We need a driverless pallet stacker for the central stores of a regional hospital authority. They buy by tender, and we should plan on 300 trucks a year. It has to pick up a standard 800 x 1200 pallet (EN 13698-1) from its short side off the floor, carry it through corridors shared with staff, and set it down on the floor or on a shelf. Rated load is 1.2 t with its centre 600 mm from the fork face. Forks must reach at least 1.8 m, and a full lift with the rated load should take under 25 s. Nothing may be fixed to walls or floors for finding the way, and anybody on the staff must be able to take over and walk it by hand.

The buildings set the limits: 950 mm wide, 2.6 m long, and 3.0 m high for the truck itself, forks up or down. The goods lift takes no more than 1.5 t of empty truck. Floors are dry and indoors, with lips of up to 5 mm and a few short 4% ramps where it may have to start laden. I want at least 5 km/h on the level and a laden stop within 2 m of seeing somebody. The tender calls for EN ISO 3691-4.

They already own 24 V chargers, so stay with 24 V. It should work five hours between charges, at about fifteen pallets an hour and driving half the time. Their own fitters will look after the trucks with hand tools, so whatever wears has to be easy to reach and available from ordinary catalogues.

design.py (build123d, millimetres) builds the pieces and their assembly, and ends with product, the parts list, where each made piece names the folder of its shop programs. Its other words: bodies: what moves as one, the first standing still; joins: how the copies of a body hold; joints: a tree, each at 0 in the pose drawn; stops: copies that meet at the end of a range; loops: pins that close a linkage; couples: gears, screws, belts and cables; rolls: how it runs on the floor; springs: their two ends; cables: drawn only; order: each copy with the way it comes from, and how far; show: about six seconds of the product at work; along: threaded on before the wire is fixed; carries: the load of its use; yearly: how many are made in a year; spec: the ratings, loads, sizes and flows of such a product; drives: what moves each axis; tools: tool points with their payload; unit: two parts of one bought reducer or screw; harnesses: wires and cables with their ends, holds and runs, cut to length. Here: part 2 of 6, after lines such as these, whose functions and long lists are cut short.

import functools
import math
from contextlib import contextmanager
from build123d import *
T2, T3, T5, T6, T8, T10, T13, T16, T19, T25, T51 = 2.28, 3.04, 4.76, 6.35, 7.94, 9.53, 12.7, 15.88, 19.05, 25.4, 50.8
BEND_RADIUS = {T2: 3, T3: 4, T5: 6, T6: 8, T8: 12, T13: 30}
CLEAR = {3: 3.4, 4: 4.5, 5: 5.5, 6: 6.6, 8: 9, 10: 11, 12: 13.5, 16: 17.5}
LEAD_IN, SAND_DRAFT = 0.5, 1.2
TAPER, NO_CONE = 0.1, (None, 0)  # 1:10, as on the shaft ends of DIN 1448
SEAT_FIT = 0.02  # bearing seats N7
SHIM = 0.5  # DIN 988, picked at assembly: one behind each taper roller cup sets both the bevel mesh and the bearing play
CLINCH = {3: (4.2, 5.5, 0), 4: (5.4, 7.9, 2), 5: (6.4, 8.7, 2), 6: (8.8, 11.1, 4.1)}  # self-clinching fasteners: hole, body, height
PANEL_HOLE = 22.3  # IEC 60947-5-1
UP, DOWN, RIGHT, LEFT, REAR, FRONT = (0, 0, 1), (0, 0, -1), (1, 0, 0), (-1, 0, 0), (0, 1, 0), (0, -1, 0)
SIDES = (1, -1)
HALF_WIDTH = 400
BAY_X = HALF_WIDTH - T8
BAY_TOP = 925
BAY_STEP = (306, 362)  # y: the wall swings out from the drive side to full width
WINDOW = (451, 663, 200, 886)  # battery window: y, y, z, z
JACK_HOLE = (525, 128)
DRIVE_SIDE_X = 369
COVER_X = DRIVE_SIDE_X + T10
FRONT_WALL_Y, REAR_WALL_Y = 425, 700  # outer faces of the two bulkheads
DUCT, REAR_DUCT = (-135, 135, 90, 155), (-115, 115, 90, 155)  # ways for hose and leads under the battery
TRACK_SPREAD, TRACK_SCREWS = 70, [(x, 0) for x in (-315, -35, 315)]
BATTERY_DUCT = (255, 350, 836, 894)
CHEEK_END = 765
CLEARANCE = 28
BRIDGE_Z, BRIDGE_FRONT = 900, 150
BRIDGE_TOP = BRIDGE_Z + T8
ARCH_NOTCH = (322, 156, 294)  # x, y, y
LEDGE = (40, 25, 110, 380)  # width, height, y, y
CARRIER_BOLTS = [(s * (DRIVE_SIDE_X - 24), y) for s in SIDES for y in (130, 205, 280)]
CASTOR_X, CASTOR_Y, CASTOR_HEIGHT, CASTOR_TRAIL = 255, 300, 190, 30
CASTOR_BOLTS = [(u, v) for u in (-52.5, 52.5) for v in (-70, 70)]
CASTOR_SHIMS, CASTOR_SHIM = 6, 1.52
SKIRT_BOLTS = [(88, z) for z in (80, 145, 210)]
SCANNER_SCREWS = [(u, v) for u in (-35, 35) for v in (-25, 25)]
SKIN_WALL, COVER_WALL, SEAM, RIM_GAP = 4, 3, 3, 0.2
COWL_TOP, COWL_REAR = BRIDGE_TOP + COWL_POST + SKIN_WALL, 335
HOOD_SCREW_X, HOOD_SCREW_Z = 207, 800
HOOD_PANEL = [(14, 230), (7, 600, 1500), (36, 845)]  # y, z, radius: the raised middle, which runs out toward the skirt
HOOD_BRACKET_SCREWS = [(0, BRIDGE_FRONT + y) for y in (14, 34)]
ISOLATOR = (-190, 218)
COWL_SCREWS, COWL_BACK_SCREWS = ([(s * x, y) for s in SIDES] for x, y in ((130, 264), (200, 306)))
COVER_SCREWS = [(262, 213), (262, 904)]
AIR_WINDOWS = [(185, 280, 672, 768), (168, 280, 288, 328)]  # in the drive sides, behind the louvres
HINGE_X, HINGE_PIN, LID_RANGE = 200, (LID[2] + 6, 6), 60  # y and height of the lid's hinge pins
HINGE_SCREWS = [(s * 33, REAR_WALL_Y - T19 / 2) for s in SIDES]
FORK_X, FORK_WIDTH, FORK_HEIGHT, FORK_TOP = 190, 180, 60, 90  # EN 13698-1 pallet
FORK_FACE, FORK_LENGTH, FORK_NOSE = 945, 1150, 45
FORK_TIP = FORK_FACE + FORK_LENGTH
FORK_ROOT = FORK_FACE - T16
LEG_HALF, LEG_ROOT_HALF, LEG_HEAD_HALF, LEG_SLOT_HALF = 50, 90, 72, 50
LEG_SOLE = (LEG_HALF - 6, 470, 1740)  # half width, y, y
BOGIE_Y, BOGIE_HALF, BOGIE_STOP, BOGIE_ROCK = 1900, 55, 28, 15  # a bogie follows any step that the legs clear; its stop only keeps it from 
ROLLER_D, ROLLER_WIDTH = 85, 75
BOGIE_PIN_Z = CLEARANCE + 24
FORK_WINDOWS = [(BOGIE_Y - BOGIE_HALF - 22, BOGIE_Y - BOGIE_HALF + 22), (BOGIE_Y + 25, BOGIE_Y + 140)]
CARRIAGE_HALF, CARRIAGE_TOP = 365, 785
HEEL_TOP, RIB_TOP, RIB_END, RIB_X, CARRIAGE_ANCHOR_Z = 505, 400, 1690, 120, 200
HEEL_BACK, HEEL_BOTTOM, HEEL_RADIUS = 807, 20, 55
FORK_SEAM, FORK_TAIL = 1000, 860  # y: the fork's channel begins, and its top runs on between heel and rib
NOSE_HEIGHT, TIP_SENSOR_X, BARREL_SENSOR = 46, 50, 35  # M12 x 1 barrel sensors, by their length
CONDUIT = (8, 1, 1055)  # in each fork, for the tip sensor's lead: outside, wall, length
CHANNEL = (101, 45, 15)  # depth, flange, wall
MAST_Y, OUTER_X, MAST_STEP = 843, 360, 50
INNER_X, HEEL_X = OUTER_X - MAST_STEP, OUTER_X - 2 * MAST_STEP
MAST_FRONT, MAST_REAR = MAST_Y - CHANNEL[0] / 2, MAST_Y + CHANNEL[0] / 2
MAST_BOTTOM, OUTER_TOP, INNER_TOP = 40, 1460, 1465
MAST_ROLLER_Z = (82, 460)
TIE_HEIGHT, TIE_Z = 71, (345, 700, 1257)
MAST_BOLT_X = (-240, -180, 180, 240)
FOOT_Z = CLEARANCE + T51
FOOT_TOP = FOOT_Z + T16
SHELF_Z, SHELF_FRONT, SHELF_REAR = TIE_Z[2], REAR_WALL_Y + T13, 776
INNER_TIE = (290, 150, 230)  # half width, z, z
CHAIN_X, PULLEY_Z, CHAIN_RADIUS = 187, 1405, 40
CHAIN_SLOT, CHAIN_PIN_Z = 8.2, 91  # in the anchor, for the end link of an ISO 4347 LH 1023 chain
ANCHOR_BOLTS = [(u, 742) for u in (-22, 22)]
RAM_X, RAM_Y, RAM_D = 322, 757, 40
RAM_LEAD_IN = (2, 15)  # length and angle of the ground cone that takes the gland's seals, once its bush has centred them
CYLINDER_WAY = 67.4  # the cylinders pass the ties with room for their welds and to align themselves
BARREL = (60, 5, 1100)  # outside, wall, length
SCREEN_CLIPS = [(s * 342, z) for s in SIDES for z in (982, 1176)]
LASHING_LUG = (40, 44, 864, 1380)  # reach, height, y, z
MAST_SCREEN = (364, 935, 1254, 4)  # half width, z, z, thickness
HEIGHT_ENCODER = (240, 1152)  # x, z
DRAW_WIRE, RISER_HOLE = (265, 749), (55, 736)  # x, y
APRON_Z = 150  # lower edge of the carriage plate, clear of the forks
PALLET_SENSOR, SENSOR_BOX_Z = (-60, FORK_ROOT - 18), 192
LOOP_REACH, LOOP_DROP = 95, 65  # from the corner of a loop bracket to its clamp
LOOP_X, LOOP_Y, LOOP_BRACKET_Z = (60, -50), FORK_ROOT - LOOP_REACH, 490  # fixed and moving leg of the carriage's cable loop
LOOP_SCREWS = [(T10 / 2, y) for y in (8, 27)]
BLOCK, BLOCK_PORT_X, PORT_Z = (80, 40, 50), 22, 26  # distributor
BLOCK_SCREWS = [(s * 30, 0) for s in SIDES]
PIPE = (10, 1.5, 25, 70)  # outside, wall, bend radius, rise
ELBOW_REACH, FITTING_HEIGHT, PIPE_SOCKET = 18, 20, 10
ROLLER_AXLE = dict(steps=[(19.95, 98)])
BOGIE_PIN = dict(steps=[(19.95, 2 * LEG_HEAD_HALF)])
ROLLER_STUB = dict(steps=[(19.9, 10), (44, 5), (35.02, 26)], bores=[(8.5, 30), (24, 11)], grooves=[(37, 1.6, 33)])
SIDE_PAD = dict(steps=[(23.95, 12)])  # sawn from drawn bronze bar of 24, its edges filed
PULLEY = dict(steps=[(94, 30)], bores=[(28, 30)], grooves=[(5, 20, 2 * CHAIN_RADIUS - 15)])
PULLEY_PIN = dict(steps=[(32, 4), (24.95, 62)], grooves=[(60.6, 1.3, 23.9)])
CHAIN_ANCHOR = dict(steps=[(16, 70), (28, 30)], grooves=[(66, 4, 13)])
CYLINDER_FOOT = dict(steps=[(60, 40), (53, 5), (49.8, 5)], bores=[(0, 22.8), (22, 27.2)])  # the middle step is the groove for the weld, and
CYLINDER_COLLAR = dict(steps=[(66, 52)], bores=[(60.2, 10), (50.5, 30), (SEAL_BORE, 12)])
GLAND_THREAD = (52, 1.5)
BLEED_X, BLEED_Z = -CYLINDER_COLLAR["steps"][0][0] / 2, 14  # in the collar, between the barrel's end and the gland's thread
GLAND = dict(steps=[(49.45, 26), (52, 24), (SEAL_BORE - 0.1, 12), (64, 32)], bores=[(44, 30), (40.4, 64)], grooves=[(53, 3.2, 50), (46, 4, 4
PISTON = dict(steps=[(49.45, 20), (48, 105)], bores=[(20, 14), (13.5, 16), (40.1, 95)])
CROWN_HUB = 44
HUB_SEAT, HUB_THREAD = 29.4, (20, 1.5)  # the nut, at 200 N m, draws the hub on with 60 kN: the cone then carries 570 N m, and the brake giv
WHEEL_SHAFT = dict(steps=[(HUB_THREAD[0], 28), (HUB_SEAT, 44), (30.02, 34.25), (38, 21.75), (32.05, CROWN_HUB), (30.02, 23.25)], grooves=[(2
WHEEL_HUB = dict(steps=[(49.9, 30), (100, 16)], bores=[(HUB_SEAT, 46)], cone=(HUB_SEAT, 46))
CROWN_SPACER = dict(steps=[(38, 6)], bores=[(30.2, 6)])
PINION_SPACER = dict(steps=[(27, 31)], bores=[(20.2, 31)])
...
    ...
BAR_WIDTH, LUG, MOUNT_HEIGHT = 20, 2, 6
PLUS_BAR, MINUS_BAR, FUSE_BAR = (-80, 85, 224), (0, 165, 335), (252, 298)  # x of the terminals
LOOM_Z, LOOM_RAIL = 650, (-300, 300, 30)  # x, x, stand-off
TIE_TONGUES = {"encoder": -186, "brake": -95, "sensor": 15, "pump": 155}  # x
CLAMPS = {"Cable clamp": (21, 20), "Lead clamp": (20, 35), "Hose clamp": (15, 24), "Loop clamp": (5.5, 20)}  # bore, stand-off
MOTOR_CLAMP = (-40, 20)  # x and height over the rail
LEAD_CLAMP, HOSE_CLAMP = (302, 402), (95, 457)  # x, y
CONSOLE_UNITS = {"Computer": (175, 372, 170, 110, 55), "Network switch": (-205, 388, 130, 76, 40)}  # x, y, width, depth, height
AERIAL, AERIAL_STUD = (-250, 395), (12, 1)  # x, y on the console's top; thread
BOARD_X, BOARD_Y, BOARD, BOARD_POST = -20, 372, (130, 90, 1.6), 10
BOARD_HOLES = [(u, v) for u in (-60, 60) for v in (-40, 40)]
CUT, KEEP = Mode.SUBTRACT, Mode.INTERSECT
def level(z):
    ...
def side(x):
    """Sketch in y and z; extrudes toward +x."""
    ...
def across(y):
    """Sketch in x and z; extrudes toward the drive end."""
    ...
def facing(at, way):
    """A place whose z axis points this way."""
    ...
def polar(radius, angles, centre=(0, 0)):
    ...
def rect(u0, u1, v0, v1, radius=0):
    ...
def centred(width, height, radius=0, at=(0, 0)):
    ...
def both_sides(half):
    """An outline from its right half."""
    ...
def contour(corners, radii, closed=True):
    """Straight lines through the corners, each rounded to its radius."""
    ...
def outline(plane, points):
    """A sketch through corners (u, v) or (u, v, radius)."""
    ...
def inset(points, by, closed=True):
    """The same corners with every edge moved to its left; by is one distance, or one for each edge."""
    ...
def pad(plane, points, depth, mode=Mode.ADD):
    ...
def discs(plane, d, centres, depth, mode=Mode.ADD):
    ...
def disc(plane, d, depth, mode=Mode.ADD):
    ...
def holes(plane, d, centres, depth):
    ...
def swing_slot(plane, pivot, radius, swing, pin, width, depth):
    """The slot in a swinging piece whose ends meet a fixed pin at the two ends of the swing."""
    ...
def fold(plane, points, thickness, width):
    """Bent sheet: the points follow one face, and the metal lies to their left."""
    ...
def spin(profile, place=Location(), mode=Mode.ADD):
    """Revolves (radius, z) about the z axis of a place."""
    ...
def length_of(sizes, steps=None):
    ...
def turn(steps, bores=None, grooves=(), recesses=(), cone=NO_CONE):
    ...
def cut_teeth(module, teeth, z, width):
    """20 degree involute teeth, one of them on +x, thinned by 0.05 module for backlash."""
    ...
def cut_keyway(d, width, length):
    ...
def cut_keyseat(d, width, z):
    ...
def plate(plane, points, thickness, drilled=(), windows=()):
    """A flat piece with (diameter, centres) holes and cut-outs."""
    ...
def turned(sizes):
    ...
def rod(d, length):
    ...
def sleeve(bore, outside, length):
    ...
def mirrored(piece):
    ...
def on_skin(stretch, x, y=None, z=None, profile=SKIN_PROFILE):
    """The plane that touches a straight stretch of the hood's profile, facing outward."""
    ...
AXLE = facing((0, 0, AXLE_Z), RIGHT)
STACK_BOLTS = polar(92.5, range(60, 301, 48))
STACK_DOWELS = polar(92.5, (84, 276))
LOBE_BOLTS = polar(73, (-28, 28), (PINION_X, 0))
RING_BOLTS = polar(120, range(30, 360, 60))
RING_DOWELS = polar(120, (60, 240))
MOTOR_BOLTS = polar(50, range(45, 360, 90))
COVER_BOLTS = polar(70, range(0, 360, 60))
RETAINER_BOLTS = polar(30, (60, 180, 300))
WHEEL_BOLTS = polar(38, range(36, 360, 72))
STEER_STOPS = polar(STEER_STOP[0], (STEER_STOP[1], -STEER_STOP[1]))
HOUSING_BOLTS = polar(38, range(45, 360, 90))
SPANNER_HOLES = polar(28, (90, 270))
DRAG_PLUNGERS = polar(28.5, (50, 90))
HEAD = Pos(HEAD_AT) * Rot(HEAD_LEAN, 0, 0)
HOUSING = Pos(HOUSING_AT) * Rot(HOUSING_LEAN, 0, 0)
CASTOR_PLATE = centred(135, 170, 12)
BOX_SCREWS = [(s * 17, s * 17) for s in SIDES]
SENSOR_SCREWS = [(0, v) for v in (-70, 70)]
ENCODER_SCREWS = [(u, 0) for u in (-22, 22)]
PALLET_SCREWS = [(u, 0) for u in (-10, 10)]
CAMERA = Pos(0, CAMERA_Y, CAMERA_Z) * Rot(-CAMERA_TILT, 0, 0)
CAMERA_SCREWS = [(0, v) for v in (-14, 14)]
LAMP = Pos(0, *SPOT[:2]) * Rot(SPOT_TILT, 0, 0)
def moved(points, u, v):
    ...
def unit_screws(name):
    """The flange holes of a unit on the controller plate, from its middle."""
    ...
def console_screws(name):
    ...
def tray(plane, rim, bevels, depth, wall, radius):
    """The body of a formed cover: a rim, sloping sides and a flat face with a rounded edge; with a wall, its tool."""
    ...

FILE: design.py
# ---------------------------------------------------------------- chassis


def make_drive_side():
    edge = [(68, 50), (240, 50), (295, 85), (FRONT_WALL_Y, 85), (FRONT_WALL_Y, BAY_TOP), (COWL_REAR, BAY_TOP), (COWL_REAR - 12, 952, 5), (200, 948), (142, 928, 8), (111, 830), (84, 630), (81, 330), (92, 316), (92, 236), (68, 236)]
    return plate(Plane.YZ, edge, T10, [(CLEAR[12], ARCH_BOLTS), (CLEAR[8], SKIRT_BOLTS), (6, COVER_SCREWS)], [rect(*window, 12) for window in AIR_WINDOWS])


def make_front_bulkhead():
    with BuildPart() as wall:
        pad(Plane.XZ, both_sides([(300, CLEARANCE), (BAY_X, 85), (BAY_X, BAY_TOP)]), -T13)
        for window in (DUCT, BATTERY_DUCT):
            pad(Plane.XZ, rect(*window, 15), -T13, CUT)
        holes(Plane.XZ, 6, PANEL_SCREWS, -T13)
        holes(Plane.XZ, 8, moved(KEEPER_SCREWS, KEEPER_X, KEEPER_Z), -T13)
    return wall.part


def make_rear_bulkhead():
    near, far = FORK_X - LEG_ROOT_HALF - 0.5, FORK_X + LEG_ROOT_HALF + 0.5
    edge = both_sides([(near, 35), (near, FOOT_Z), (far, FOOT_Z), (far, 35), (BAY_X, 35), (BAY_X, BAY_TOP)])
    bolts = [(x, z + TIE_HEIGHT / 2) for x in MAST_BOLT_X for z in TIE_Z[:2]]
    with BuildPart() as wall:
        pad(Plane.XZ, edge, T19)
        pad(Plane.XZ, rect(*REAR_DUCT, 15), T19, CUT)
        holes(Plane.XZ, 16, bolts, T19)
        for s in SIDES:
            holes(level(BAY_TOP), 6, moved(HINGE_SCREWS, s * HINGE_X, -REAR_WALL_Y), -16)
    return wall.part


def bay_side(sill):
    edge = [(300, 50), (480, 50, 8), (500, 58, 8), (535, 32, 20), (REAR_WALL_Y, 32), (REAR_WALL_Y, BAY_TOP), (300, BAY_TOP)]
    y0, y1, _, z1 = WINDOW
    lip, knee = (COVER_X + T8, BAY_STEP[0]), (HALF_WIDTH, BAY_STEP[1])
    run = Vector(knee) - Vector(lip)
    with BuildPart() as wall:
        fold(Plane.XY, [lip, knee, (HALF_WIDTH, REAR_WALL_Y - 4)], T8, BAY_TOP)
        pad(Plane(origin=lip, x_dir=run, z_dir=run.cross(Vector(UP))), [(0, 40), (46, 40), (18, 75, 8), (0, 75)], -T8, CUT)
        pad(side(DRIVE_SIDE_X), edge, 40, KEEP)
        pad(side(DRIVE_SIDE_X), [(y0, sill), (y1, sill), (y1, z1, 22), (y0, z1, 22)], 40, CUT)
        holes(side(DRIVE_SIDE_X), 34, [JACK_HOLE], 40)
    return wall.part


def make_bay_side_right():
    return bay_side(WINDOW[2] - 1)


def make_bay_side_left():
    """The battery's end stop: it is open only above the cells, to let their gas out"""
    return mirrored(bay_side(KEEPER_Z))


def make_mast_cheek():
    return plate(Plane.YZ, [(REAR_WALL_Y, 35), (CHEEK_END, 35, 15), (CHEEK_END, BAY_TOP - 3, 15), (REAR_WALL_Y, BAY_TOP - 3)], T19)


def make_mast_seat():
    """Welded into the corner of bulkhead and cheek, level with the legs: it takes a cylinder's thrust from the mast foot"""
    x, clear = HALF_WIDTH - T19, RAM_X + 14
    return plate(level(-T25 / 2), [(RAM_X - 30, REAR_WALL_Y), (x, REAR_WALL_Y), (x, CHEEK_END), (OUTER_X, MAST_FRONT - 6, 5), (clear, MAST_FRONT - 6, 5), (clear, RAM_Y - 15, 12), (RAM_X - 30, RAM_Y - 15, 10)], T25)


def make_battery_floor():
    tracks = [p for s in SIDES for p in moved(TRACK_SCREWS, 0, BATTERY_Y + s * TRACK_SPREAD)]
    return plate(Plane.XY, rect(-BAY_X, BAY_X, FRONT_WALL_Y + T13, REAR_WALL_Y - T19), T13, [(6, tracks), (CLEAR[5], [HOSE_CLAMP])])


def make_battery_guide():
    """One on each bulkhead holds the battery's left end fore and aft, as the window holds its right end"""
    length, height, lead_in, tip = BATTERY_GUIDE
    return plate(level(-T10 / 2), [(0, 0), (length, 0), (length, tip), (length - lead_in, height, 20), (0, height, 3)], T10)


def make_castor_deck():
    x, y = DRIVE_SIDE_X - CASTOR_X, FRONT_WALL_Y - CASTOR_Y
    return plate(Plane.XY, [(-70, -90, 15), (x, -90), (x, y), (-70, y)], T16, [(10, CASTOR_BOLTS)])


def make_castor_shim():
    """One of the pack comes out for each 1.5 that the drive tyre wears, which keeps the castor in the middle of its travel"""
    return plate(Plane.XY, CASTOR_PLATE, CASTOR_SHIM, [(CLEAR[10], CASTOR_BOLTS)])


def make_carrier_ledge():
    width, height, y0, y1 = LEDGE
    bolts = [(x - DRIVE_SIDE_X + width / 2, y) for x, y in CARRIER_BOLTS if x > 0]
    return plate(level(-height / 2), rect(-width / 2, width / 2, y0, y1), height, [(12, bolts)])


def make_tiller_bridge():
    x, _, y = ARCH_NOTCH
    edge = both_sides([(x - 10, BRIDGE_FRONT, 20), (x - 10, y + 5, 10), (DRIVE_SIDE_X, y + 5), (DRIVE_SIDE_X, FRONT_WALL_Y)])
    brackets = [p for s in SIDES for p in moved(HOOD_BRACKET_SCREWS, s * HOOD_SCREW_X, 0)]
    drilled = [(41, [(0, SWIVEL_Y), ISOLATOR, SENSOR_LEAD_HOLE]), (6, moved(HOUSING_BOLTS, 0, SWIVEL_Y) + COWL_SCREWS + COWL_BACK_SCREWS), (CLEAR[6], brackets), (CLEAR[5], [LEAD_CLAMP]), (12, [(0, TILLER_SENSOR_Y)])]
    return plate(Plane.XY, edge, T8, drilled)


def make_hood_bracket():
    seat = on_skin(1, 0, z=HOOD_SCREW_Z, profile=HOOD_PANEL).offset(-SKIN_WALL - 0.03)
    low, high = (tuple(seat.from_local_coords((0, v)))[1:] for v in (-18, 32))
    with BuildPart() as bracket:
        fold(side(-15), [(BRIDGE_FRONT + 45, BRIDGE_Z), (BRIDGE_FRONT - 12, BRIDGE_Z), (BRIDGE_FRONT - 12, high[1]), high, low], T6, 30)
        holes(level(BRIDGE_Z), 6, HOOD_BRACKET_SCREWS, -T6)
        disc(seat, 6, -T6, CUT)
    return bracket.part


def make_leg():
    head = BOGIE_Y - BOGIE_HALF - 50
    root = [(LEG_HALF, FRONT_WALL_Y + T13), (LEG_ROOT_HALF, REAR_WALL_Y - 50, 60), (LEG_ROOT_HALF, REAR_WALL_Y + 25, 40), (LEG_HALF, MAST_FRONT, 60)]
    half = root + [(LEG_HALF, head - 90, 40), (LEG_HEAD_HALF, head - 45, 40), (LEG_HEAD_HALF, BOGIE_Y + 105, 15), (LEG_SLOT_HALF, BOGIE_Y + 105), (LEG_SLOT_HALF, head, 8)]
    with BuildPart() as leg:
        pad(level(CLEARANCE), both_sides(half), T51)
        holes(side(-LEG_HEAD_HALF), 20, [(BOGIE_Y, BOGIE_PIN_Z)], 2 * LEG_HEAD_HALF)
        holes(side(-LEG_HEAD_HALF), 8, [(BOGIE_Y + BOGIE_STOP, BOGIE_PIN_Z)], 2 * LEG_HEAD_HALF)
        holes(level(BOGIE_PIN_Z), 6, [((LEG_HEAD_HALF + LEG_SLOT_HALF) / 2, BOGIE_Y)], T51)
    return leg.part


def make_leg_sole():
    """Welded under a leg along both edges, which makes it half as stiff again and leaves 20 to the floor"""
    half, y0, y1 = LEG_SOLE
    return plate(level(-T8), both_sides([(15, y0, 8), (half, y0 + 90, 60), (half, y1 - 150, 60), (15, y1, 8)]), T8)


def make_bogie_plate():
    drop = ROLLER_D / 2 - BOGIE_PIN_Z
    with BuildPart() as cheek:
        pad(Plane.YZ, centred(2 * BOGIE_HALF + 50, 54, 22, (0, -5)), T10)
        holes(Plane.YZ, 20, [(-BOGIE_HALF, drop), (0, 0), (BOGIE_HALF, drop)], T10)
        holes(level(drop), 5, [(T10 / 2, s * BOGIE_HALF) for s in SIDES], -30)  # for the set screws that hold the axles
        swing_slot(Plane.YZ, (0, 0), BOGIE_STOP, (-BOGIE_ROCK, BOGIE_ROCK), 8, 10, T10)
    return cheek.part


def make_roller_axle():
    return turned(ROLLER_AXLE)


def make_bogie_pin():
    return turned(BOGIE_PIN)


def make_battery_keeper():
    leg, wall, length = KEEPER
    with BuildPart() as keeper:
        pad(side(-length / 2), [(0, 0), (leg, 0), (leg, wall), (wall, wall), (wall, leg), (0, leg)], length)
        holes(Plane.XY, LATCH_THREAD[0], [(0, KEEPER_HOLE)], wall)
        holes(Plane.XZ, CLEAR[8], KEEPER_SCREWS, -wall)
    return keeper.part


# ---------------------------------------------------------------- mast, cylinders and carriage


def channel(top, stubs=()):
    """A mast section with its back on y = 0, open toward +y."""
    depth, flange, wall = CHANNEL
    with BuildPart() as rail:
        pad(level(MAST_BOTTOM), rect(-depth / 2, depth / 2, 0, flange), top - MAST_BOTTOM)
        pad(Plane.XY, rect(wall - depth / 2, depth / 2 - wall, wall, flange), top, CUT)
        for z in stubs:
            holes(Plane.XZ, 20, [(0, z)], -wall)
    return rail.part


def make_outer_channel():
    return channel(OUTER_TOP)


def make_inner_channel():
    return channel(INNER_TOP, MAST_ROLLER_Z)


def tie(bolts):
    x, reach = OUTER_X + T13, MAST_Y - REAR_WALL_Y
    with BuildPart() as strap:
        fold(Plane.XY, [(-x, reach), (-x, 0), (x, 0), (x, reach)], T13, TIE_HEIGHT)
        for u in bolts:
            holes(Plane.XZ, CLEAR[16], [(u, TIE_HEIGHT / 2)], -T13)
    return strap.part


def make_mast_tie():
    return tie(MAST_BOLT_X)


def make_top_tie():
    return tie(())


def make_lifting_eye():
    return plate(Plane.XZ, both_sides([(70, 0), (48, 25, 20), (38, 94, 36)]), T13, windows=[centred(48, 56, 22, (0, 48))])


def make_lashing_lug():
    reach, height = LASHING_LUG[:2]
    return plate(across(T13 / 2), [(0, -height / 2), (reach, -height / 2, 10), (reach, height / 2, 10), (0, height / 2)], T13, [(14, [(reach / 2, 0)])])


def make_mast_foot():
    drilled = [(CLEAR[10], [(s * RAM_X, RAM_Y) for s in SIDES]), (CLEAR[6], moved(BLOCK_SCREWS, 0, RAM_Y))]
    return plate(Plane.XY, rect(-OUTER_X, OUTER_X, SHELF_FRONT, MAST_FRONT), T16, drilled)


TIE_CORNER = [(OUTER_X, SHELF_FRONT, BEND_RADIUS[T13] + 1), (OUTER_X, MAST_FRONT), (RAM_X + 16, MAST_FRONT), (RAM_X, RAM_Y)]


def mast_deck(drilled):
    """Fills a tie up to the channels; the ways for the cylinders are open toward the inner mast."""
    return plate(Plane.XY, both_sides([*TIE_CORNER, (INNER_TIE[0] - 2, SHELF_REAR)]), T16, [(CYLINDER_WAY, [(s * RAM_X, RAM_Y) for s in SIDES]), *drilled])


def make_tie_block(stock=0.0):
    """Makes a tie's corner solid round the cylinder: up to 125 MPa from the chain in the top tie, 190 from the raised load in the middle one"""
    toe = MAST_BOLT_X[-1] + 16
    edge = [(toe, SHELF_FRONT), *TIE_CORNER, (toe + 24, RAM_Y - 7, 6), (toe, SHELF_FRONT + 10, 6)]
    return plate(level(-T51 / 2), edge, T51, [(CYLINDER_WAY - 2 * stock, [(RAM_X, RAM_Y)])])


def make_mast_shelf():
    bolts = [p for s in SIDES for p in moved(ANCHOR_BOLTS, s * CHAIN_X, 0)]
    return mast_deck([(CLEAR[12], bolts), (18, [DRAW_WIRE]), (CLEAR[5], moved(LOOP_SCREWS, LOOP_X[0] + CLAMPS["Loop clamp"][1], LOOP_Y - LOOP_REACH))])


def make_tie_web():
    """Leads the mast's 30 kN pull to the upper row of screws"""
    return mast_deck([(TUBE_HOLE, [RISER_HOLE])])


def make_shelf_web():
    (x, z), half, low = HEIGHT_ENCODER, OUTER_X - BEND_RADIUS[T13] - 2, SHELF_Z - 42
    edge = [(-half, low), (x - 45, low, 6), (x - 45, z - 32, 6), (x + 45, z - 32, 6), (x + 45, low, 6), (half, low), (half, SHELF_Z), (-half, SHELF_Z)]
    return plate(Plane.XZ, edge, T6, [(CLEAR[6], moved(ENCODER_SCREWS, x, z))])


def make_screen_clip():
    x, face = OUTER_X + T3, REAR_WALL_Y + MAST_SCREEN[3]
    with BuildPart() as clip:
        fold(level(-15), [(x - 36, face), (x, face), (x, MAST_FRONT + 30)], T3, 30)
        holes(across(face), CLINCH[6][0], [(SCREEN_CLIPS[0][0], 0)], -T3)
    return clip.part


def make_mast_screen():
    half, z0, z1, thickness = MAST_SCREEN
    return plate(Plane.XZ, rect(-half, half, z0, z1, 12), thickness, [(CLEAR[6], SCREEN_CLIPS)])


def make_sensor_pad():
    """Welded on the mast's side for the rear sensor."""
    return plate(Plane.XY, centred(44, 170, 6), T6, [(5, SENSOR_SCREWS)])


def make_anchor_bracket():
    y = MAST_Y - CHAIN_RADIUS
    return plate(Plane.XY, both_sides([(42, 722, 5), (42, SHELF_REAR, 10), (24, y + 24, 15)]), T19, [(12, ANCHOR_BOLTS), (CLEAR[16], [(0, y)])])


def make_inner_tie():
    return plate(Plane.XZ, rect(-INNER_TIE[0], *INNER_TIE), T13)


def make_mast_head():
    return plate(Plane.XY, rect(-OUTER_X, OUTER_X, RAM_Y - 32, MAST_REAR + 6, 18), T25, [(CLEAR[12], [(s * RAM_X, RAM_Y) for s in SIDES]), (6, [DRAW_WIRE])])


def make_pulley_lug():
    with BuildPart() as lug:
        pad(Plane.YZ, both_sides([(30, -27, 22), (42, INNER_TOP - PULLEY_Z)]), T13)
        disc(Plane.YZ, 25, T13, CUT)
        holes(Plane.XY, 6, [(T13 / 2, 0)], -27)
    return lug.part


def make_chain_pulley():
    return turned(PULLEY)


def make_pulley_pin():
    return turned(PULLEY_PIN)


def make_chain_anchor():
    top = length_of(CHAIN_ANCHOR)
    with BuildPart() as anchor:
        turn(**CHAIN_ANCHOR)
        pad(level(top), centred(CHAIN_SLOT, 40), -18, CUT)
        holes(side(-15), 6, [(0, CHAIN_PIN_Z)], 30)
    return anchor.part


def make_roller_stub():
    with BuildPart() as stub:
        turn(**ROLLER_STUB)
        disc(Plane.XY, 10, length_of(ROLLER_STUB), CUT)
    return stub.part


def make_side_pad():
    return turned(SIDE_PAD)


def make_cylinder_foot():
    with BuildPart() as foot:
        turn(**CYLINDER_FOOT)
        disc(Plane.XY, 10, 17, CUT)
        holes(Plane.YZ, 12, [(0, PORT_Z + 3)], 40)
    return foot.part


def make_cylinder_barrel():
    return sleeve(BARREL[0] - 2 * BARREL[1], BARREL[0], BARREL[2])


def make_cylinder_collar():
    with BuildPart() as collar:
        turn(**CYLINDER_COLLAR)
        disc(Plane.XY, GLAND_THREAD[0], length_of(CYLINDER_COLLAR), CUT)
        holes(Plane.YZ, 5, [(0, BLEED_Z)], BLEED_X)  # lets the air out; welded on opposite the foot's port, it faces the open side of the mast
    return collar.part

def make_gland():
    with BuildPart() as gland:
        turn(**GLAND)
        holes(level(length_of(GLAND)), 4, SPANNER_HOLES, -5)  # for the pin spanner
    return gland.part


def make_piston():
    """Guides the ram's foot on a short land that lets the oil by, and stops against the gland."""
    return turned(PISTON)


PISTON_Z = FOOT_TOP + length_of(CYLINDER_FOOT)
RAM_Z = PISTON_Z + 30


def ram_flank():
    """(radius, z) from the foot to the top."""
    (run, angle), r, top = RAM_LEAD_IN, RAM_D / 2, INNER_TOP - RAM_Z
    return [(r, 0), (r, top - run), (r - run * math.tan(math.radians(angle)), top)]


def make_ram():
    with BuildPart() as ram:
        spin([(0, 0), *ram_flank(), (0, INNER_TOP - RAM_Z)])
        disc(Plane.XY, 12, 30, CUT)
        disc(level(INNER_TOP - RAM_Z), 12, -30, CUT)
    return ram.part


def make_oil_block():
    """The hose enters at the front; a cross drilling, plugged at its mouth, feeds both pipes."""
    width, depth, height = BLOCK
    with BuildPart() as block:
        pad(Plane.XY, centred(width, depth), height)
        holes(side(width / 2), 6.8, [(0, PORT_Z)], -width / 2 - BLOCK_PORT_X)
        holes(side(width / 2), 8, [(0, PORT_Z)], -10)
        holes(level(height), 12, [(s * BLOCK_PORT_X, 0) for s in SIDES], PORT_Z - height)
        holes(across(-depth / 2), 12, [(0, PORT_Z)], -depth / 2)
        holes(Plane.XY, 6, BLOCK_SCREWS, 15)
    return block.part


def pipe_corners():
    span = RAM_X - BARREL[0] / 2 - ELBOW_REACH - BLOCK_PORT_X
    return [Vector(0, 0, 0), Vector(0, 0, PIPE[3]), Vector(span, 0, PIPE[3]), Vector(span, 0, PORT_Z + 3 + 8 - BLOCK[2])], [0, PIPE[2], PIPE[2], 0]


def bend_tube(d, wall, corners, radii):
    with BuildSketch(Plane(origin=corners[0], z_dir=corners[1] - corners[0])) as section:
        Circle(d / 2)
        Circle(d / 2 - wall, mode=CUT)
    sweep(section.sketch, path=contour(corners, radii, closed=False))


def make_oil_pipe():
    with BuildPart() as pipe:
        bend_tube(*PIPE[:2], *pipe_corners())
    return pipe.part


def make_fork():
    half, low, flat = FORK_WIDTH / 2, FORK_TOP - FORK_HEIGHT, FORK_WIDTH / 2 - T6 - BEND_RADIUS[T6] - 2
    tail = HEEL_X - T16 - FORK_X
    with BuildPart() as fork:
        fold(across(FORK_TIP), [(half, low), (half, FORK_TOP), (-half, FORK_TOP), (-half, low)], T6, FORK_TIP - FORK_TAIL)
        pad(Plane.XY, both_sides([(tail, FORK_TAIL), (tail, FORK_SEAM), (half + 5, FORK_SEAM), (half + 5, FORK_TIP - FORK_NOSE), (flat, FORK_TIP - FORK_NOSE), (flat, FORK_TIP, 15)]), 100, KEEP)
        for y0, y1 in FORK_WINDOWS:
            pad(Plane.XY, rect(-52, 52, y0, y1, 12), 100, CUT)
    return fork.part


def make_fork_nose():
    half = FORK_WIDTH / 2 - T6 - BEND_RADIUS[T6] - 2
    with BuildPart() as nose:
        fold(Plane.XY, [(half, -FORK_NOSE), (half, 0), (-half, 0), (-half, -FORK_NOSE)], T6, -NOSE_HEIGHT)
        holes(Plane.XZ, 12, [(-TIP_SENSOR_X, -NOSE_HEIGHT / 2)], T6)
    return nose.part


def fork_rib(top, back):
    """An L that lies inside the fork and rises behind the carriage plate

    No weld crosses its throat, which bears 160 MPa laden; the seam with the fork's channel, ground flush, bears 105.
    """
    under, throat = FORK_TOP - T6, (FORK_ROOT - 45, FORK_TOP, HEEL_RADIUS)
    blade = [(HEEL_BACK, HEEL_BOTTOM, 20), (FORK_SEAM + 100, HEEL_BOTTOM), (RIB_END - 350, FORK_TOP - FORK_HEIGHT), (RIB_END, under - 20), (RIB_END, under), (FORK_SEAM, under), (FORK_SEAM, FORK_TOP)]
    shank = [throat, (FORK_ROOT, APRON_Z + 100), (FORK_ROOT, top), *back]
    return plate(Plane.YZ, blade + shank, T16, [(20.2, [(MAST_Y, z) for z in MAST_ROLLER_Z if z < top])])


def make_fork_heel():
    return fork_rib(HEEL_TOP, [(HEEL_BACK, HEEL_TOP, 20)])


def make_fork_rib():
    """Its back slopes, so that it can't hook the cable loop; its hole lets a key through to the screw of the lower side pad."""
    return fork_rib(RIB_TOP, [(FORK_ROOT - 12, RIB_TOP, 8), (HEEL_BACK, APRON_Z, 80)])


def make_chain_lug():
    return plate(Plane.XY, rect(RIB_X + T16, HEEL_X - T16, MAST_Y + 12, FORK_ROOT), T16, [(CLEAR[16], [(CHAIN_X, MAST_Y + CHAIN_RADIUS)])])


def make_carriage_plate():
    far = FORK_X + FORK_WIDTH / 2
    half = [(far, APRON_Z, 15), (far, 40, 10), (CARRIAGE_HALF, 40, 10), (CARRIAGE_HALF, CARRIAGE_TOP, 10)]
    return plate(Plane.XZ, both_sides(half), T16, [(4, moved(BOX_SCREWS, 0, SENSOR_BOX_Z))], [rect(-290, 290, 540, 720, 30), rect(-90, 90, 230, 460, 30)])


def make_fork_conduit():
    return sleeve(CONDUIT[0] - 2 * CONDUIT[1], CONDUIT[0], CONDUIT[2])


def make_sensor_lug():
    """The pallet sensor hangs under it, and sees the deck boards come home against the carriage"""
    return plate(Plane.XY, both_sides([(22, -14, 5), (22, FORK_ROOT - PALLET_SENSOR[1])]), T6, [(CLEAR[4], PALLET_SCREWS)])


def make_loop_bracket():
    """They hold the ends of the cable loop: one is welded to the carriage, one screwed under the mast shelf once the inner mast is in"""
    far, low = LOOP_REACH + 15, -LOOP_DROP - 15
    with BuildPart() as bracket:
        pad(Plane.YZ, [(0, 0), (0, -30), (far - 30, low, 10), (far, low, 10), (far, 0, 10)], T10)
        holes(Plane.YZ, CLEAR[5], [(LOOP_REACH, -LOOP_DROP)], T10)
        holes(Plane.XY, 5, LOOP_SCREWS, -14)
    return bracket.part


# ---------------------------------------------------------------- drive and steering

PINION = Pos(PINION_X, 0, 0)
PINION_SHOULDER = PINION_SEAT_Z + PINION_BEARING[2] - PINION_BEARING[3]  # the nut clamps cone, spacer, cone, spacer and gear against it
GEAR_Z = PINION_SHOULDER + 2 * PINION_BEARING[3] + length_of(PINION_SPACER) + length_of(GEAR_SPACER)
GEAR_TOP = GEAR_Z + length_of(REDUCTION_GEAR)
CARRIER_DOWELS = [RING_DOWELS, moved(STEER_MOTOR_DOWELS, STEER_MOTOR_X, 0)]


def ridged(low, high, half, low_draft=0.0, high_draft=0.0):
    """A band between two heights that narrows both ways from the parting, as (y, height)."""
    rise, fall = (half * math.tan(math.radians(a)) for a in (low_draft, high_draft))
    return both_sides([(0, low)] * bool(rise) + [(half, low + rise), (half, high - fall)] + [(0, high)] * bool(fall))


def gear_case_body(stock=0.0):
    """Drum, neck and tub, parted at y = 0. Stock, with its draft, goes on the two joint faces."""
    draft = SAND_DRAFT * bool(stock)
    with BuildPart() as tub:
        disc(level(CASE_FLOOR - 20), 2 * TUB_R, 80)
        discs(level(CASE_FLOOR - 20), 2 * LOBE_R, [(PINION_X, 0)], 80)
        pad(side(-150), ridged(CASE_FLOOR - 14, CASE_TOP + stock, 120, SAND_DRAFT, draft), 350, KEEP)
    with BuildPart() as body:
        spin([(0, -2), (40, 2, 3), (43, 39, 4), (DRUM_R, 42, 6), (DRUM_R, CASE_FACE_X + 10), (0, CASE_FACE_X + 10)], AXLE)
        pad(Plane.XY, [p[::-1] for p in ridged(-20, CASE_FACE_X + stock, 120, 0, draft)], 300, KEEP)
        spin([(0, AXLE_Z + 30), (NECK_R - 3, AXLE_Z + 30), (NECK_R, NECK_TOP, NECK_FILLETS[1]), (NECK_R + 10, NECK_TOP), (0, CASE_FLOOR - 5)], PINION)
        fillet(body.edges(Select.NEW), NECK_FILLETS[0])
        add(tub.part)
    return body.part


def gear_case_room(prints=20):
    """The cored oil room, with prints at the top, the cover and the snout."""
    with BuildPart() as room:
        disc(level(CASE_FLOOR - 2), 2 * TUB_R - 42, 100)
        discs(level(CASE_FLOOR - 2), 2 * (LOBE_R - LOBE_WALL), [(PINION_X, 0)], 100)
        pad(side(-150), ridged(0, CASE_TOP + prints, 120, 0, SAND_DRAFT), 350, KEEP)
        holes(level(CASE_FLOOR - 2), 2 * NECK_R, [(PINION_X, 0)], 4)
        discs(level(AXLE_Z + 40), 40, [(PINION_X, 0)], 100)
        spin([(0, -prints - 2), (20, -prints), (20, AXLE_SEAT_X + 3), (28, AXLE_SEAT_X + 3), (28, CROWN_X - 3), (62, CROWN_X - 3, 3), (62, CASE_FACE_X + prints), (0, CASE_FACE_X + prints + 10)], AXLE)
    return room.part


def make_gear_case():
    """Ductile iron EN-GJS-500-7: its neck carries the wheel's load past the tyre."""
    joint, top = Plane(AXLE).offset(CASE_FACE_X), level(CASE_TOP)
    with BuildPart() as case:
        add(gear_case_body())
        add(gear_case_room(), mode=CUT)
        disc(Plane(AXLE), AXLE_SEAL[1] - SEAT_FIT, 40, CUT)
        disc(Plane(AXLE).offset(AXLE_SEAT_X - SHIM), AXLE_BEARING[1] - SEAT_FIT, 40, CUT)
        disc(joint, CASE_REGISTER, -REGISTER_DEPTH, CUT)
        for d, mouth in ((CASE_REGISTER, -joint), (AXLE_SEAL[1] - SEAT_FIT, Plane(AXLE))):
            depth, slope = CASE_LEAD_IN[0], math.tan(math.radians(CASE_LEAD_IN[1]))
            spin([(0, -1), *[(d / 2 + (depth - z) * slope, z) for z in (-1, depth + 1)], (0, depth + 1)], mouth.location, CUT)
        holes(level(PINION_SEAT_Z - SHIM), PINION_BEARING[1] - SEAT_FIT, [(PINION_X, 0)], 70)
        holes(level(CASE_FLOOR), 2 * NECK_R + 4, [(PINION_X, 0)], 5)
        holes(joint, 6, COVER_BOLTS, -16)
        holes(side(PINION_X + LOBE_R), 12, [(0, FILLER_Z)], -20)
        holes(top, 8, STACK_BOLTS, -25)
        holes(top, DOWEL, STACK_DOWELS, -16)
        holes(top, 6, LOBE_BOLTS, -18)
        holes(level(CASE_FLOOR), 5, moved(RETAINER_BOLTS, PINION_X, 0), -14)
    return case.part


def make_case_cover():
    with BuildPart() as cover:
        turn(**CASE_COVER)
        holes(level(length_of(CASE_COVER, 2)), CLEAR[6], COVER_BOLTS, 10)
        holes(Plane.XY, 8, [DRAIN], length_of(CASE_COVER))
    return cover.part


def make_case_lid():
    with BuildPart() as lid:
        disc(Plane.XY, 2 * TUB_R, T13)
        discs(Plane.XY, 2 * LOBE_R + 2, [(PINION_X, 0)], T13)
        disc(Plane.XY, MOTOR_PILOT, T13, CUT)
        holes(Plane.XY, DOWEL_SLIP, STACK_DOWELS, T13)
        holes(Plane.XY, CLEAR[8], STACK_BOLTS + MOTOR_BOLTS, T13)
        holes(Plane.XY, CLEAR[6], LOBE_BOLTS, T13)
        holes(Plane.XY, BREATHER_THREAD[0], [BREATHER], T13)
    return lid.part


def make_bearing_retainer():
    with BuildPart() as retainer:
        spin(rect(20.5, NECK_R, 0, T5))
        holes(Plane.XY, CLEAR[5], RETAINER_BOLTS, T5)
    return retainer.part


HUB_GRIP = WHEEL_SHAFT["steps"][1][1]
SHAFT_KEYS = [(HUB_SEAT - TAPER * HUB_GRIP / 2, length_of(WHEEL_SHAFT, 1) + HUB_GRIP / 2), (32, length_of(WHEEL_SHAFT, 4) + CROWN_HUB / 2)]  # seat diameter, z
SHAFT_X = HUB_X + length_of(WHEEL_HUB) - length_of(WHEEL_SHAFT, 2)


def make_wheel_shaft():
    with BuildPart() as shaft:
        turn(**WHEEL_SHAFT)
        for d, z in SHAFT_KEYS:
            cut_keyseat(d, 8, z)
    return shaft.part


def make_wheel_hub():
    with BuildPart() as hub:
        turn(**WHEEL_HUB)
        cut_keyway(SHAFT_KEYS[0][0], 8, length_of(WHEEL_HUB))
        holes(Plane.XY, 10, WHEEL_BOLTS, length_of(WHEEL_HUB))
    return hub.part


def make_crown_spacer():
    return turned(CROWN_SPACER)


def make_pinion_spacer():
    return turned(PINION_SPACER)


def make_gear_spacer():
    return turned(GEAR_SPACER)


def rim_of(sizes):
    """Where the largest step of a gear blank begins, and its width."""
    k = sizes["steps"].index(max(sizes["steps"]))
    return length_of(sizes, k), sizes["steps"][k][1]


def gear(sizes, module, teeth, key=0, pin=0, drilled=()):
    with BuildPart() as wheel:
        turn(**sizes)
        cut_teeth(module, teeth, *rim_of(sizes))
        if key:
            cut_keyway(sizes["bores"][0][0], key, length_of(sizes))
        if pin:
            holes(side(-30), pin, [(0, length_of(sizes, 1) / 2)], 60)
        for d, centres in drilled:
            holes(Plane.XY, d, centres, length_of(sizes))
    return wheel.part


def make_motor_pinion():
    return gear(MOTOR_PINION, *DRIVE_TEETH[:2], key=5)


def make_reduction_gear():
    return gear(REDUCTION_GEAR, *DRIVE_TEETH[::2], key=6)


def make_ring_gear():
    return gear(RING_GEAR, *STEER_TEETH[::2], drilled=[(CLEAR[8], STACK_BOLTS), (DOWEL_SLIP, STACK_DOWELS)])


def make_steering_pinion():
    return gear(STEERING_PINION, *STEER_TEETH[:2], key=6)


def slot_angle(first, second):
    return math.degrees(math.atan2(first[1] - second[1], first[0] - second[0]))


def dowel_slot(first, second):
    """Points at the first dowel's hole, so that the second only keeps its unit from turning."""
    with BuildSketch() as slot:
        with Locations(second):
            SlotOverall(DOWEL_SLOT, DOWEL_SLIP, rotation=slot_angle(first, second))
    return slot.sketch


def make_drive_carrier():
    half, y0, y1 = CARRIER[0], CARRIER[1] - STEER_Y, CARRIER[2] - STEER_Y
    drilled = [
        (SLEWING_RING[1] + 2, [(0, 0)]),
        (42, [(STEER_MOTOR_X, 0)]),
        (DOWEL_SLIP, [first for first, _ in CARRIER_DOWELS]),  # reamed in one jig: they hold the centres of the steering gears
        (CLEAR[10], RING_BOLTS),
        (CLEAR[12], moved(CARRIER_BOLTS, 0, -STEER_Y)),
        (8, moved(STEER_MOTOR_BOLTS, STEER_MOTOR_X, 0) + moved(PACK_BOLTS, PACK_X, PACK_Y - STEER_Y)),
        (STEER_STOP[2] + 0.4, STEER_STOPS),
        (40, moved([PACK_OUTLET], PACK_X, PACK_Y - STEER_Y)),
    ]
    with BuildPart() as carrier:
        add(plate(Plane.XY, both_sides([(140, y0, 40), (half, y0 + 40, 10), (half, y1, 10)]), T25, drilled))
        for pair in CARRIER_DOWELS:
            extrude(dowel_slot(*pair), amount=T25, dir=UP, mode=CUT)
    return carrier.part


def make_steering_stop():
    return rod(STEER_STOP[2], CARRIER_TOP - CASE_TOP - 2)


# ---------------------------------------------------------------- tiller


def make_tiller_housing():
    with BuildPart() as housing:
        turn(**TILLER_HOUSING)
        holes(Plane.XY, CLEAR[6], HOUSING_BOLTS, 8)
    return housing.part


def make_friction_disc():
    return turned(FRICTION_DISC)


def make_tiller_shaft():
    with BuildPart() as shaft:
        turn(**TILLER_SHAFT)
        cut_keyseat(TILLER_KEY[0], 5, TILLER_KEY[1])
    return shaft.part


def make_tiller_spacer():
    return turned(TILLER_SPACER)


def make_tilt_pin():
    return turned(TILT_PIN)


def make_tiller_gear():
    return gear(TILLER_GEAR, *TILLER_TEETH, key=5)


def make_sensor_gear():
    return gear(SENSOR_GEAR, *TILLER_TEETH, pin=SENSOR_PIN)


def make_turret_plate():
    with BuildPart() as turret:
        spin(rect(15.6, TURRET_R, 0, T10))
        holes(Plane.XY, 10, DRAG_PLUNGERS, T10)
    return turret.part


def make_swivel_stop():
    return rod(SWIVEL_STOP_D, TURRET_Z - BRIDGE_TOP - 6)


def make_swivel_lug():
    return rod(SWIVEL_STOP_D, SWIVEL_LUG)


def make_tiller_cheek():
    foot, middle = TURRET_TOP - TILT_Z, SWIVEL_Y - TILT_Y
    return plate(Plane.YZ, [(middle - 45, foot), (middle + 45, foot), (middle + 40, 36, 50), (middle - 45, 36, 32)], T13, [(16, [(0, 0)])])


def make_spring_lug():
    """Carries the gas spring; the arm's heel stops on its top when upright, and on its post when down."""
    foot, slope = TURRET_TOP - TILT_Z, math.radians(90 - TILT_RANGE)
    seat = [(y, (y * math.sin(slope) - ARM_HEEL) / math.cos(slope)) for y in (46, 5)]
    y, z = SPRING_FOOT
    return plate(Plane.YZ, [(ARM_HEEL, foot), (46, foot), *seat, (y - 7, z + 8, 6), (y - 7, z - 8, 7), (ARM_HEEL, z - 12, 3)], T10, [(5, [SPRING_FOOT])])


def make_tilt_cam():
    """Stands round the tilt pin inside the arm, whose switch sees the lobe only in the drive zone"""
    foot = TURRET_TOP - TILT_Z
    with BuildPart() as cam:
        disc(Plane.YZ, 2 * CAM_R, T6)
        pad(Plane.YZ, [(0, 0), *polar(2 * CAM_R, [90 + tilt for tilt in DRIVE_ZONE])], T6, KEEP)
        disc(Plane.YZ, 32, T6)
        pad(Plane.YZ, [(17, foot), (31, foot), (31, -30, 10), (12, 0), (-2, -12), (17, -32, 10)], T6)
        disc(Plane.YZ, 19, T6, CUT)
    return cam.part


def arm_section(z, half, front, rear, radius):
    points = both_sides([(0, front), (half, front + 1.5, radius), (half, rear - 1.5, radius), (0, rear)])
    return contour([Vector(*p[:2], z) for p in points], [sum(p[2:]) for p in points])


def arm_body(draft=0.0):
    """Parted at x = 0; on the pattern, heel and shoulder are drafted."""
    crown = 13 * math.tan(math.radians(draft))
    with BuildPart() as body:
        add(Solid.make_loft([arm_section(*row, 20) for row in ARM_ROWS]))
        pad(Plane(Rot(90 - TILT_RANGE, 0, 0) * across(200).location), ridged(-ARM_HEEL - crown, 400, 60, draft), 400, KEEP)
        pad(Plane(HEAD * across(200).location), ridged(-400, crown, 60, 0, draft), 400, KEEP)
        disc(Plane(HEAD).offset(-crown), SPIGOT[0], SPIGOT[2] + crown)
    return body.part


def arm_room(prints=5):
    rows = [(z, ARM_ROOM_HALF + 3 * (z > 50), front + ARM_WALL, rear - ARM_WALL, 8 if z < 50 else 14) for z, _, front, rear in ARM_ROWS]
    with BuildPart() as room:
        add(Solid.make_loft([arm_section(*row) for row in rows]))
        split(bisect_by=Plane(HEAD).offset(-8), keep=Keep.BOTTOM)
        extrude(Face(arm_section(*rows[0])), amount=prints, dir=DOWN)
        disc(Plane(HEAD).offset(-10), SPIGOT[1], SPIGOT[2] + 10 + prints)
        for s in SIDES:  # two coned bosses lead the gas spring's eye in and hold it sideways
            spin([(0, 0), (6, 0), (9, 6), (9, 50), (0, 50)], facing((SPRING_X + s * 4, *SPRING_HEAD), (s, 0, 0)), CUT)
        pad(level(SWITCH_SEAT), rect(CAM_X - 12, 50, -12, 12, 8), 10, CUT)
    return room.part


def make_tiller_arm():
    with BuildPart() as arm:
        add(arm_body())
        add(arm_room(), mode=CUT)
        disc(side(-50), 18, 100, CUT)
        holes(side(-50), 8, [SPRING_HEAD], 100)
        holes(level(SWITCH_SEAT), 12, [(CAM_X, 0)], 10)
        holes(Plane(HEAD * across(40).location), 5, [(0, z) for z in YOKE_SCREW_Z], 80)
    return arm.part


def shell_body(half, radius, wall=0.0):
    """A drafted half of the head on its parting plane; with a wall, the room inside it."""
    edge, depth = inset(both_sides(half), wall), SHELL_DEPTH - wall
    with BuildPart() as body:
        extrude(outline(Plane.XY, edge), amount=depth, taper=SHELL_DRAFT)
        fillet(body.faces().sort_by(Axis.Z)[-1].edges(), radius - wall)
    return body.part


def yoke_body(wall=0.0):
    return shell_body([(YOKE_OUTLINE[0][0], -30, 15)] + YOKE_OUTLINE[1:], 12, wall)


def pod_body(wall=0.0):
    return shell_body(POD_OUTLINE, 6, wall)


def make_yoke_shell():
    """Front and back are the same moulding: neck and two hand guards."""
    with BuildPart() as shell:
        add(yoke_body())
        add(yoke_body(SHELL_WALL), mode=CUT)
        pad(side(-60), [(-40, 0), (1, 0), (0.3, SHELL_DEPTH), (-40, SHELL_DEPTH)], 120, CUT)
        holes(side(-GRIP_HALF + 10), GRIP_D + 0.2, [(GRIP_Z, 0)], 2 * GRIP_HALF - 20)
        disc(across(165), 24.2, 30, CUT)
        holes(Plane.XY, CLEAR[5], [(0, z) for z in YOKE_SCREW_Z], SHELL_DEPTH)
        holes(Plane.XY, CLEAR[4], YOKE_POSTS, SHELL_DEPTH)
    return shell.part


def make_yoke_post():
    """Ties the two shells together, so that both carry a pull on the grips."""
    length = 2 * (SHELL_DEPTH - SHELL_WALL)
    with BuildPart() as post:
        disc(Plane.XY, 8, length)
        disc(Plane.XY, 4, 10, CUT)
        disc(level(length), 4, -10, CUT)
    return post.part


def make_pod_shell():
    with BuildPart() as shell:
        add(pod_body())
        add(pod_body(SHELL_WALL), mode=CUT)
        holes(side(-60), THROTTLE_D + 0.4, [(GRIP_Z, 0)], 120)
        pad(across(GRIP_Z + 30), both_sides([(8, -1), (6.3, 20, 3)]), 20, CUT)
        disc(across(170), 24.2, 30, CUT)
        holes(Plane.XY, CLEAR[5], [(0, z) for z in POD_SCREW_Z], SHELL_DEPTH)
    return shell.part


def make_pod_back():
    """The same moulding, drilled for the keypad's stem."""
    with BuildPart() as shell:
        add(make_pod_shell())
        holes(level(SHELL_DEPTH), KEYPAD_STEM[0] + 1, [(0, KEYPAD_STEM[1])], -SHELL_WALL)
    return shell.part


def make_grip_bar():
    return sleeve(GRIP_D - 4, GRIP_D, 2 * GRIP_HALF)


# ---------------------------------------------------------------- arch and console


def arch_face(depth=0.0):
    """The arch's outer face from the front, or a line that far inside it."""
    half = [(DRIVE_SIDE_X, ARCH_SWEEP[1]), (DRIVE_SIDE_X, ARCH_KNEE, ARCH_RADIUS), (ARCH_SHOULDER_X, ARCH_TOP, ARCH_RADIUS)]
    return inset(both_sides(half), depth, closed=False)


def arch_corners(d, ys):
    bow = arch_face(d / 2)
    leg = [Vector(bow[0][0], ys[0], z) for z in (ARCH_FOOT, ARCH_SWEEP[0])]
    corners = leg + [Vector(x, ys[1], z) for x, z, _ in bow] + [Vector(-p.X, p.Y, p.Z) for p in leg[::-1]]
    return corners, [0] + [ARCH_RADIUS - d / 2] * (len(corners) - 2) + [0]


ARCH_MOUTHS = [((s * (DRIVE_SIDE_X - THICK_TUBE[0]), THICK_Y[1], TUBE_HOLE_Z[k]), (s, 0, 0)) for s, k in ((-1, 0), (-1, 1), (1, 1))]
ARCH_MOUTHS += [((s * CROWN_HOLE_X, THICK_Y[1], ARCH_TOP - THICK_TUBE[0]), UP) for s in SIDES]


def make_arch_tube():
    """The thick tube is also the cable duct."""
    x = DRIVE_SIDE_X - THICK_TUBE[0] / 2
    with BuildPart() as tube:
        bend_tube(*THICK_TUBE, *arch_corners(THICK_TUBE[0], THICK_Y))
        holes(side(-x), TUBE_HOLE, [(THICK_Y[1], TUBE_HOLE_Z[0])], 30)
        holes(side(-x), TUBE_HOLE, [(THICK_Y[1], TUBE_HOLE_Z[1])], 2 * x)
        holes(level(ARCH_TOP - THICK_TUBE[0] / 2), TUBE_HOLE, [(s * CROWN_HOLE_X, THICK_Y[1]) for s in SIDES], -30)
    return tube.part


def make_arch_rail():
    with BuildPart() as tube:
        bend_tube(*THIN_TUBE, *arch_corners(THIN_TUBE[0], THIN_Y))
    return tube.part


def make_arch_foot():
    radius = THICK_TUBE[0] / 2
    rear = THICK_Y[0] - math.sqrt(radius**2 - (radius - T13) ** 2)
    return plate(Plane.YZ, rect(THIN_Y[0] + THIN_TUBE[0] / 2, rear, ARCH_FOOT + 5, ARCH_FOOT + 150), T13, [(12, ARCH_BOLTS)])


def make_arch_side():
    """Webs the two tubes together and closes the console's end."""
    share = (WEB_BOTTOM - ARCH_SWEEP[0]) / (ARCH_SWEEP[1] - ARCH_SWEEP[0])
    thin, thick = (y0 + (y1 - y0) * share for y0, y1 in (THIN_Y, THICK_Y))
    edge = [(thin, WEB_BOTTOM), (thick, WEB_BOTTOM), (THICK_Y[1], ARCH_SWEEP[1], ARCH_RADIUS), (THICK_Y[1], CONSOLE_BOTTOM - 30, 20), (CONSOLE_REAR, CONSOLE_BOTTOM, 5), (CONSOLE_REAR, CONSOLE_TOP, 5), (THICK_Y[1], CONSOLE_TOP + 50, 5)]
    edge += [(THIN_Y[1], CONSOLE_TOP + 50), (THIN_Y[1] - 15, CONSOLE_TOP, 30), (CONSOLE_FRONT, CONSOLE_TOP, 5), (CONSOLE_FRONT, CONSOLE_BOTTOM, 5), (THIN_Y[1], CONSOLE_BOTTOM, 30), (THIN_Y[1], ARCH_SWEEP[1], ARCH_RADIUS)]
    return plate(Plane.YZ, edge, T3, [(PANEL_HOLE, [(BUTTON_Y, STOP_Z), (BUTTON_Y, AMBER_Z)])])


def make_crown_strip():
    x = DRIVE_SIDE_X + (ARCH_SHOULDER_X - DRIVE_SIDE_X) * (CROWN_START - ARCH_KNEE) / (ARCH_TOP - ARCH_KNEE)
    face = both_sides([(x, CROWN_START), (ARCH_SHOULDER_X, ARCH_TOP, ARCH_RADIUS)])
    return plate(Plane.XZ, face + inset(face, -T3, closed=False)[::-1], THICK_Y[1] - THIN_Y[1])

def make_console_shell():
    y0, y1, z0, z1 = CONSOLE_FRONT, CONSOLE_REAR, CONSOLE_BOTTOM, CONSOLE_TOP
    with BuildPart() as shell:
        fold(side(-DRIVE_SIDE_X), [(y1, z1 - CONSOLE_LIP), (y1, z1), (y0, z1), (y0, z0), (y1, z0), (y1, z0 + CONSOLE_LIP)], T2, 2 * DRIVE_SIDE_X)
        for s in SIDES:
            pad(level(z0), rect(*sorted((s * CONSOLE_BACK_HALF, s * HALF_WIDTH)), THIN_Y[1] - 12, y1 + 20, 4), z1 - z0, CUT)
        pad(across(y0), centred(SCREEN[2] - 24, SCREEN[3] - 16, 3, SCREEN[:2]), -T2, CUT)
        holes(across(y0), CLEAR[4], moved(SCREEN_SCREWS, *SCREEN[:2]), -T2)
        holes(across(y1), CLINCH[5][0], CONSOLE_SCREWS, T2)
        for name, (x, y, *_) in CONSOLE_UNITS.items():
            holes(level(z0), CLEAR[4], moved(console_screws(name), x, y), T2)
        holes(level(z0), CLINCH[3][0], moved(BOARD_HOLES, BOARD_X, BOARD_Y), T2)
        holes(level(z1), AERIAL_STUD[0] + 0.5, [AERIAL], -T2)
    return shell.part


def make_console_back():
    return plate(Plane.XZ, rect(-CONSOLE_BACK_HALF - 20, CONSOLE_BACK_HALF + 20, CONSOLE_BOTTOM + 3, CONSOLE_TOP - 3, 6), T2, [(CLEAR[5], CONSOLE_SCREWS)])


def make_head_plate():
    return plate(Plane.XY, both_sides([(45, THIN_Y[1] - 10, 10), (HOUSING_HALF + 8, THICK_Y[1], 20), (HOUSING_HALF + 8, 518, 10)]), T8, [(6, SPOT_BOLTS), (36, [(0, POST_Y + 12)]), (SPOT_LEAD_D, [SPOT_LEAD_HOLE])])


def make_lidar_post():
    return sleeve(POST_TUBE[0] - 2 * POST_TUBE[1], POST_TUBE[0], POST_TOP - HEAD_PLATE_TOP)


def make_lidar_plate():
    with BuildPart() as table:
        disc(Plane.XY, LIDAR_D + 4, T5)
        holes(Plane.XY, CLEAR[6], LIDAR_SCREWS, T5)
        holes(Plane.XY, 30, [(0, POST_Y + 12 - LIDAR_Y)], T5)
    return table.part


def make_sensor_housing():
    depth, height = HOUSING_FRONT
    with BuildPart() as housing:
        fold(Plane.XY, [(-HOUSING_HALF, depth), (-HOUSING_HALF, 0), (HOUSING_HALF, 0), (HOUSING_HALF, depth)], T2, height)
        pad(Plane.XZ, rect(-15, 15, height - 60, height + 20, 12), -T2, CUT)
    return housing.part


def make_housing_side():
    def upright(points, frame=HOUSING):
        return [tuple((frame * Pos(0, *p)).position)[1:] for p in points]

    depth, top = HOUSING_FRONT[0], VISOR_Z + 25
    edge = upright([(VISOR_REAR, top - 62), (VISOR_REAR, top), (depth, top), (depth, 0)]) + HOUSING_SIDE
    return plate(Plane.YZ, edge, T2, [(CLINCH[4][0], upright(VISOR_SCREWS)), (CLEAR[4], upright(CAMERA_SCREWS, CAMERA))])


def make_scanner_shelf():
    return plate(Plane.XY, centred(2 * (HOUSING_HALF - T2), 90), T3, [(CLEAR[5], SCANNER_SCREWS)])


def visor_body(wall=0.0):
    return tray(level(VISOR_Z), both_sides([(VISOR_HALF, -30, 56), (VISOR_HALF, VISOR_REAR + 20, 10)]), (0.8, 0.8, 0.8, 6), 36, wall, 6)


def make_visor():
    """Shades the tilted scanner's head."""
    with BuildPart() as visor:
        add(visor_body())
        pad(level(VISOR_Z), rect(-90, 90, -50, VISOR_REAR), 50, KEEP)
        add(visor_body(COVER_WALL), mode=CUT)
        holes(side(-90), CLEAR[4], VISOR_SCREWS, 180)
    return visor.part


def make_spot_bracket():
    """Two ears that the screws clamp to the lamp's lug"""
    half, rear = SPOT_BRACKET_HALF, SPOT_BOLTS[0][1] + 15
    ear = Plane(Pos(0, 0, -HEAD_PLATE_TOP) * LAMP * side(-half).location)
    (y, z), (foot, _) = (tuple(ear.from_local_coords(p))[1:] for p in SPOT_SCREWS)
    with BuildPart() as bracket:
        fold(across(rear), [(-half, z + 12), (-half, 0), (half, 0), (half, z + 12)], T3, rear - y + 20)
        pad(side(-half), [(foot - 4, 0), (rear, 0), (rear, 18, 4), (y + 8, z + 10, 10), (y - 17, z + 10, 8), (foot - 4, 10)], 2 * half, KEEP)
        holes(Plane.XY, CLEAR[6], SPOT_BOLTS, T3)
        holes(ear, CLEAR[6], SPOT_SCREWS[:1], 2 * half)
        below = Plane(ear.location * Pos(*SPOT_SCREWS[0]) * Rot(0, 0, -90))
        swing_slot(below, (0, 0), math.dist(*SPOT_SCREWS), (-SPOT_SWING, SPOT_SWING), 6, 7, 2 * half)
    return bracket.part


# ---------------------------------------------------------------- electrics


def make_controller_plate():
    tapped = [p for name, (x, z, *_) in UNITS.items() for p in moved(unit_screws(name), x, z)] + [(x, LOOM_Z) for x in LOOM_RAIL[:2]]
    return plate(Plane.XY, rect(-PANEL[0], PANEL[0], PANEL[1] - 8, PANEL[2], 8), T6, [(5, tapped), (CLEAR[6], PANEL_SCREWS)])


def make_loom_rail():
    """The control loom is tied behind this bridge, and the cables that cross it to its tongues."""
    x0, x1, height = LOOM_RAIL
    with BuildPart() as rail:
        fold(across(6), [(x0 - 10, 0), (x0 + 16, 0), (x0 + 34, height), (x1 - 34, height), (x1 - 16, 0), (x1 + 10, 0)], T2, 12)
        for x in TIE_TONGUES.values():
            pad(level(height), moved(both_sides([(4, 0), (4, 30), (7, 30), (7, 35, 2)]), x, 0), T2)
        pad(level(height), moved(both_sides([(12, 0), (12, 32, 4)]), MOTOR_CLAMP[0], 0), T2)
        holes(level(height), CLEAR[5], [MOTOR_CLAMP], T2)
        holes(Plane.XY, CLEAR[5], [(x0, 0), (x1, 0)], T2)
    return rail.part


def bus_bar(terminals):
    return plate(Plane.XY, rect(terminals[0] - 11, terminals[-1] + 11, -BAR_WIDTH / 2, BAR_WIDTH / 2, 4), T3, [(CLEAR[8], [(x, 0) for x in terminals])])


def make_plus_bar():
    return bus_bar(PLUS_BAR)
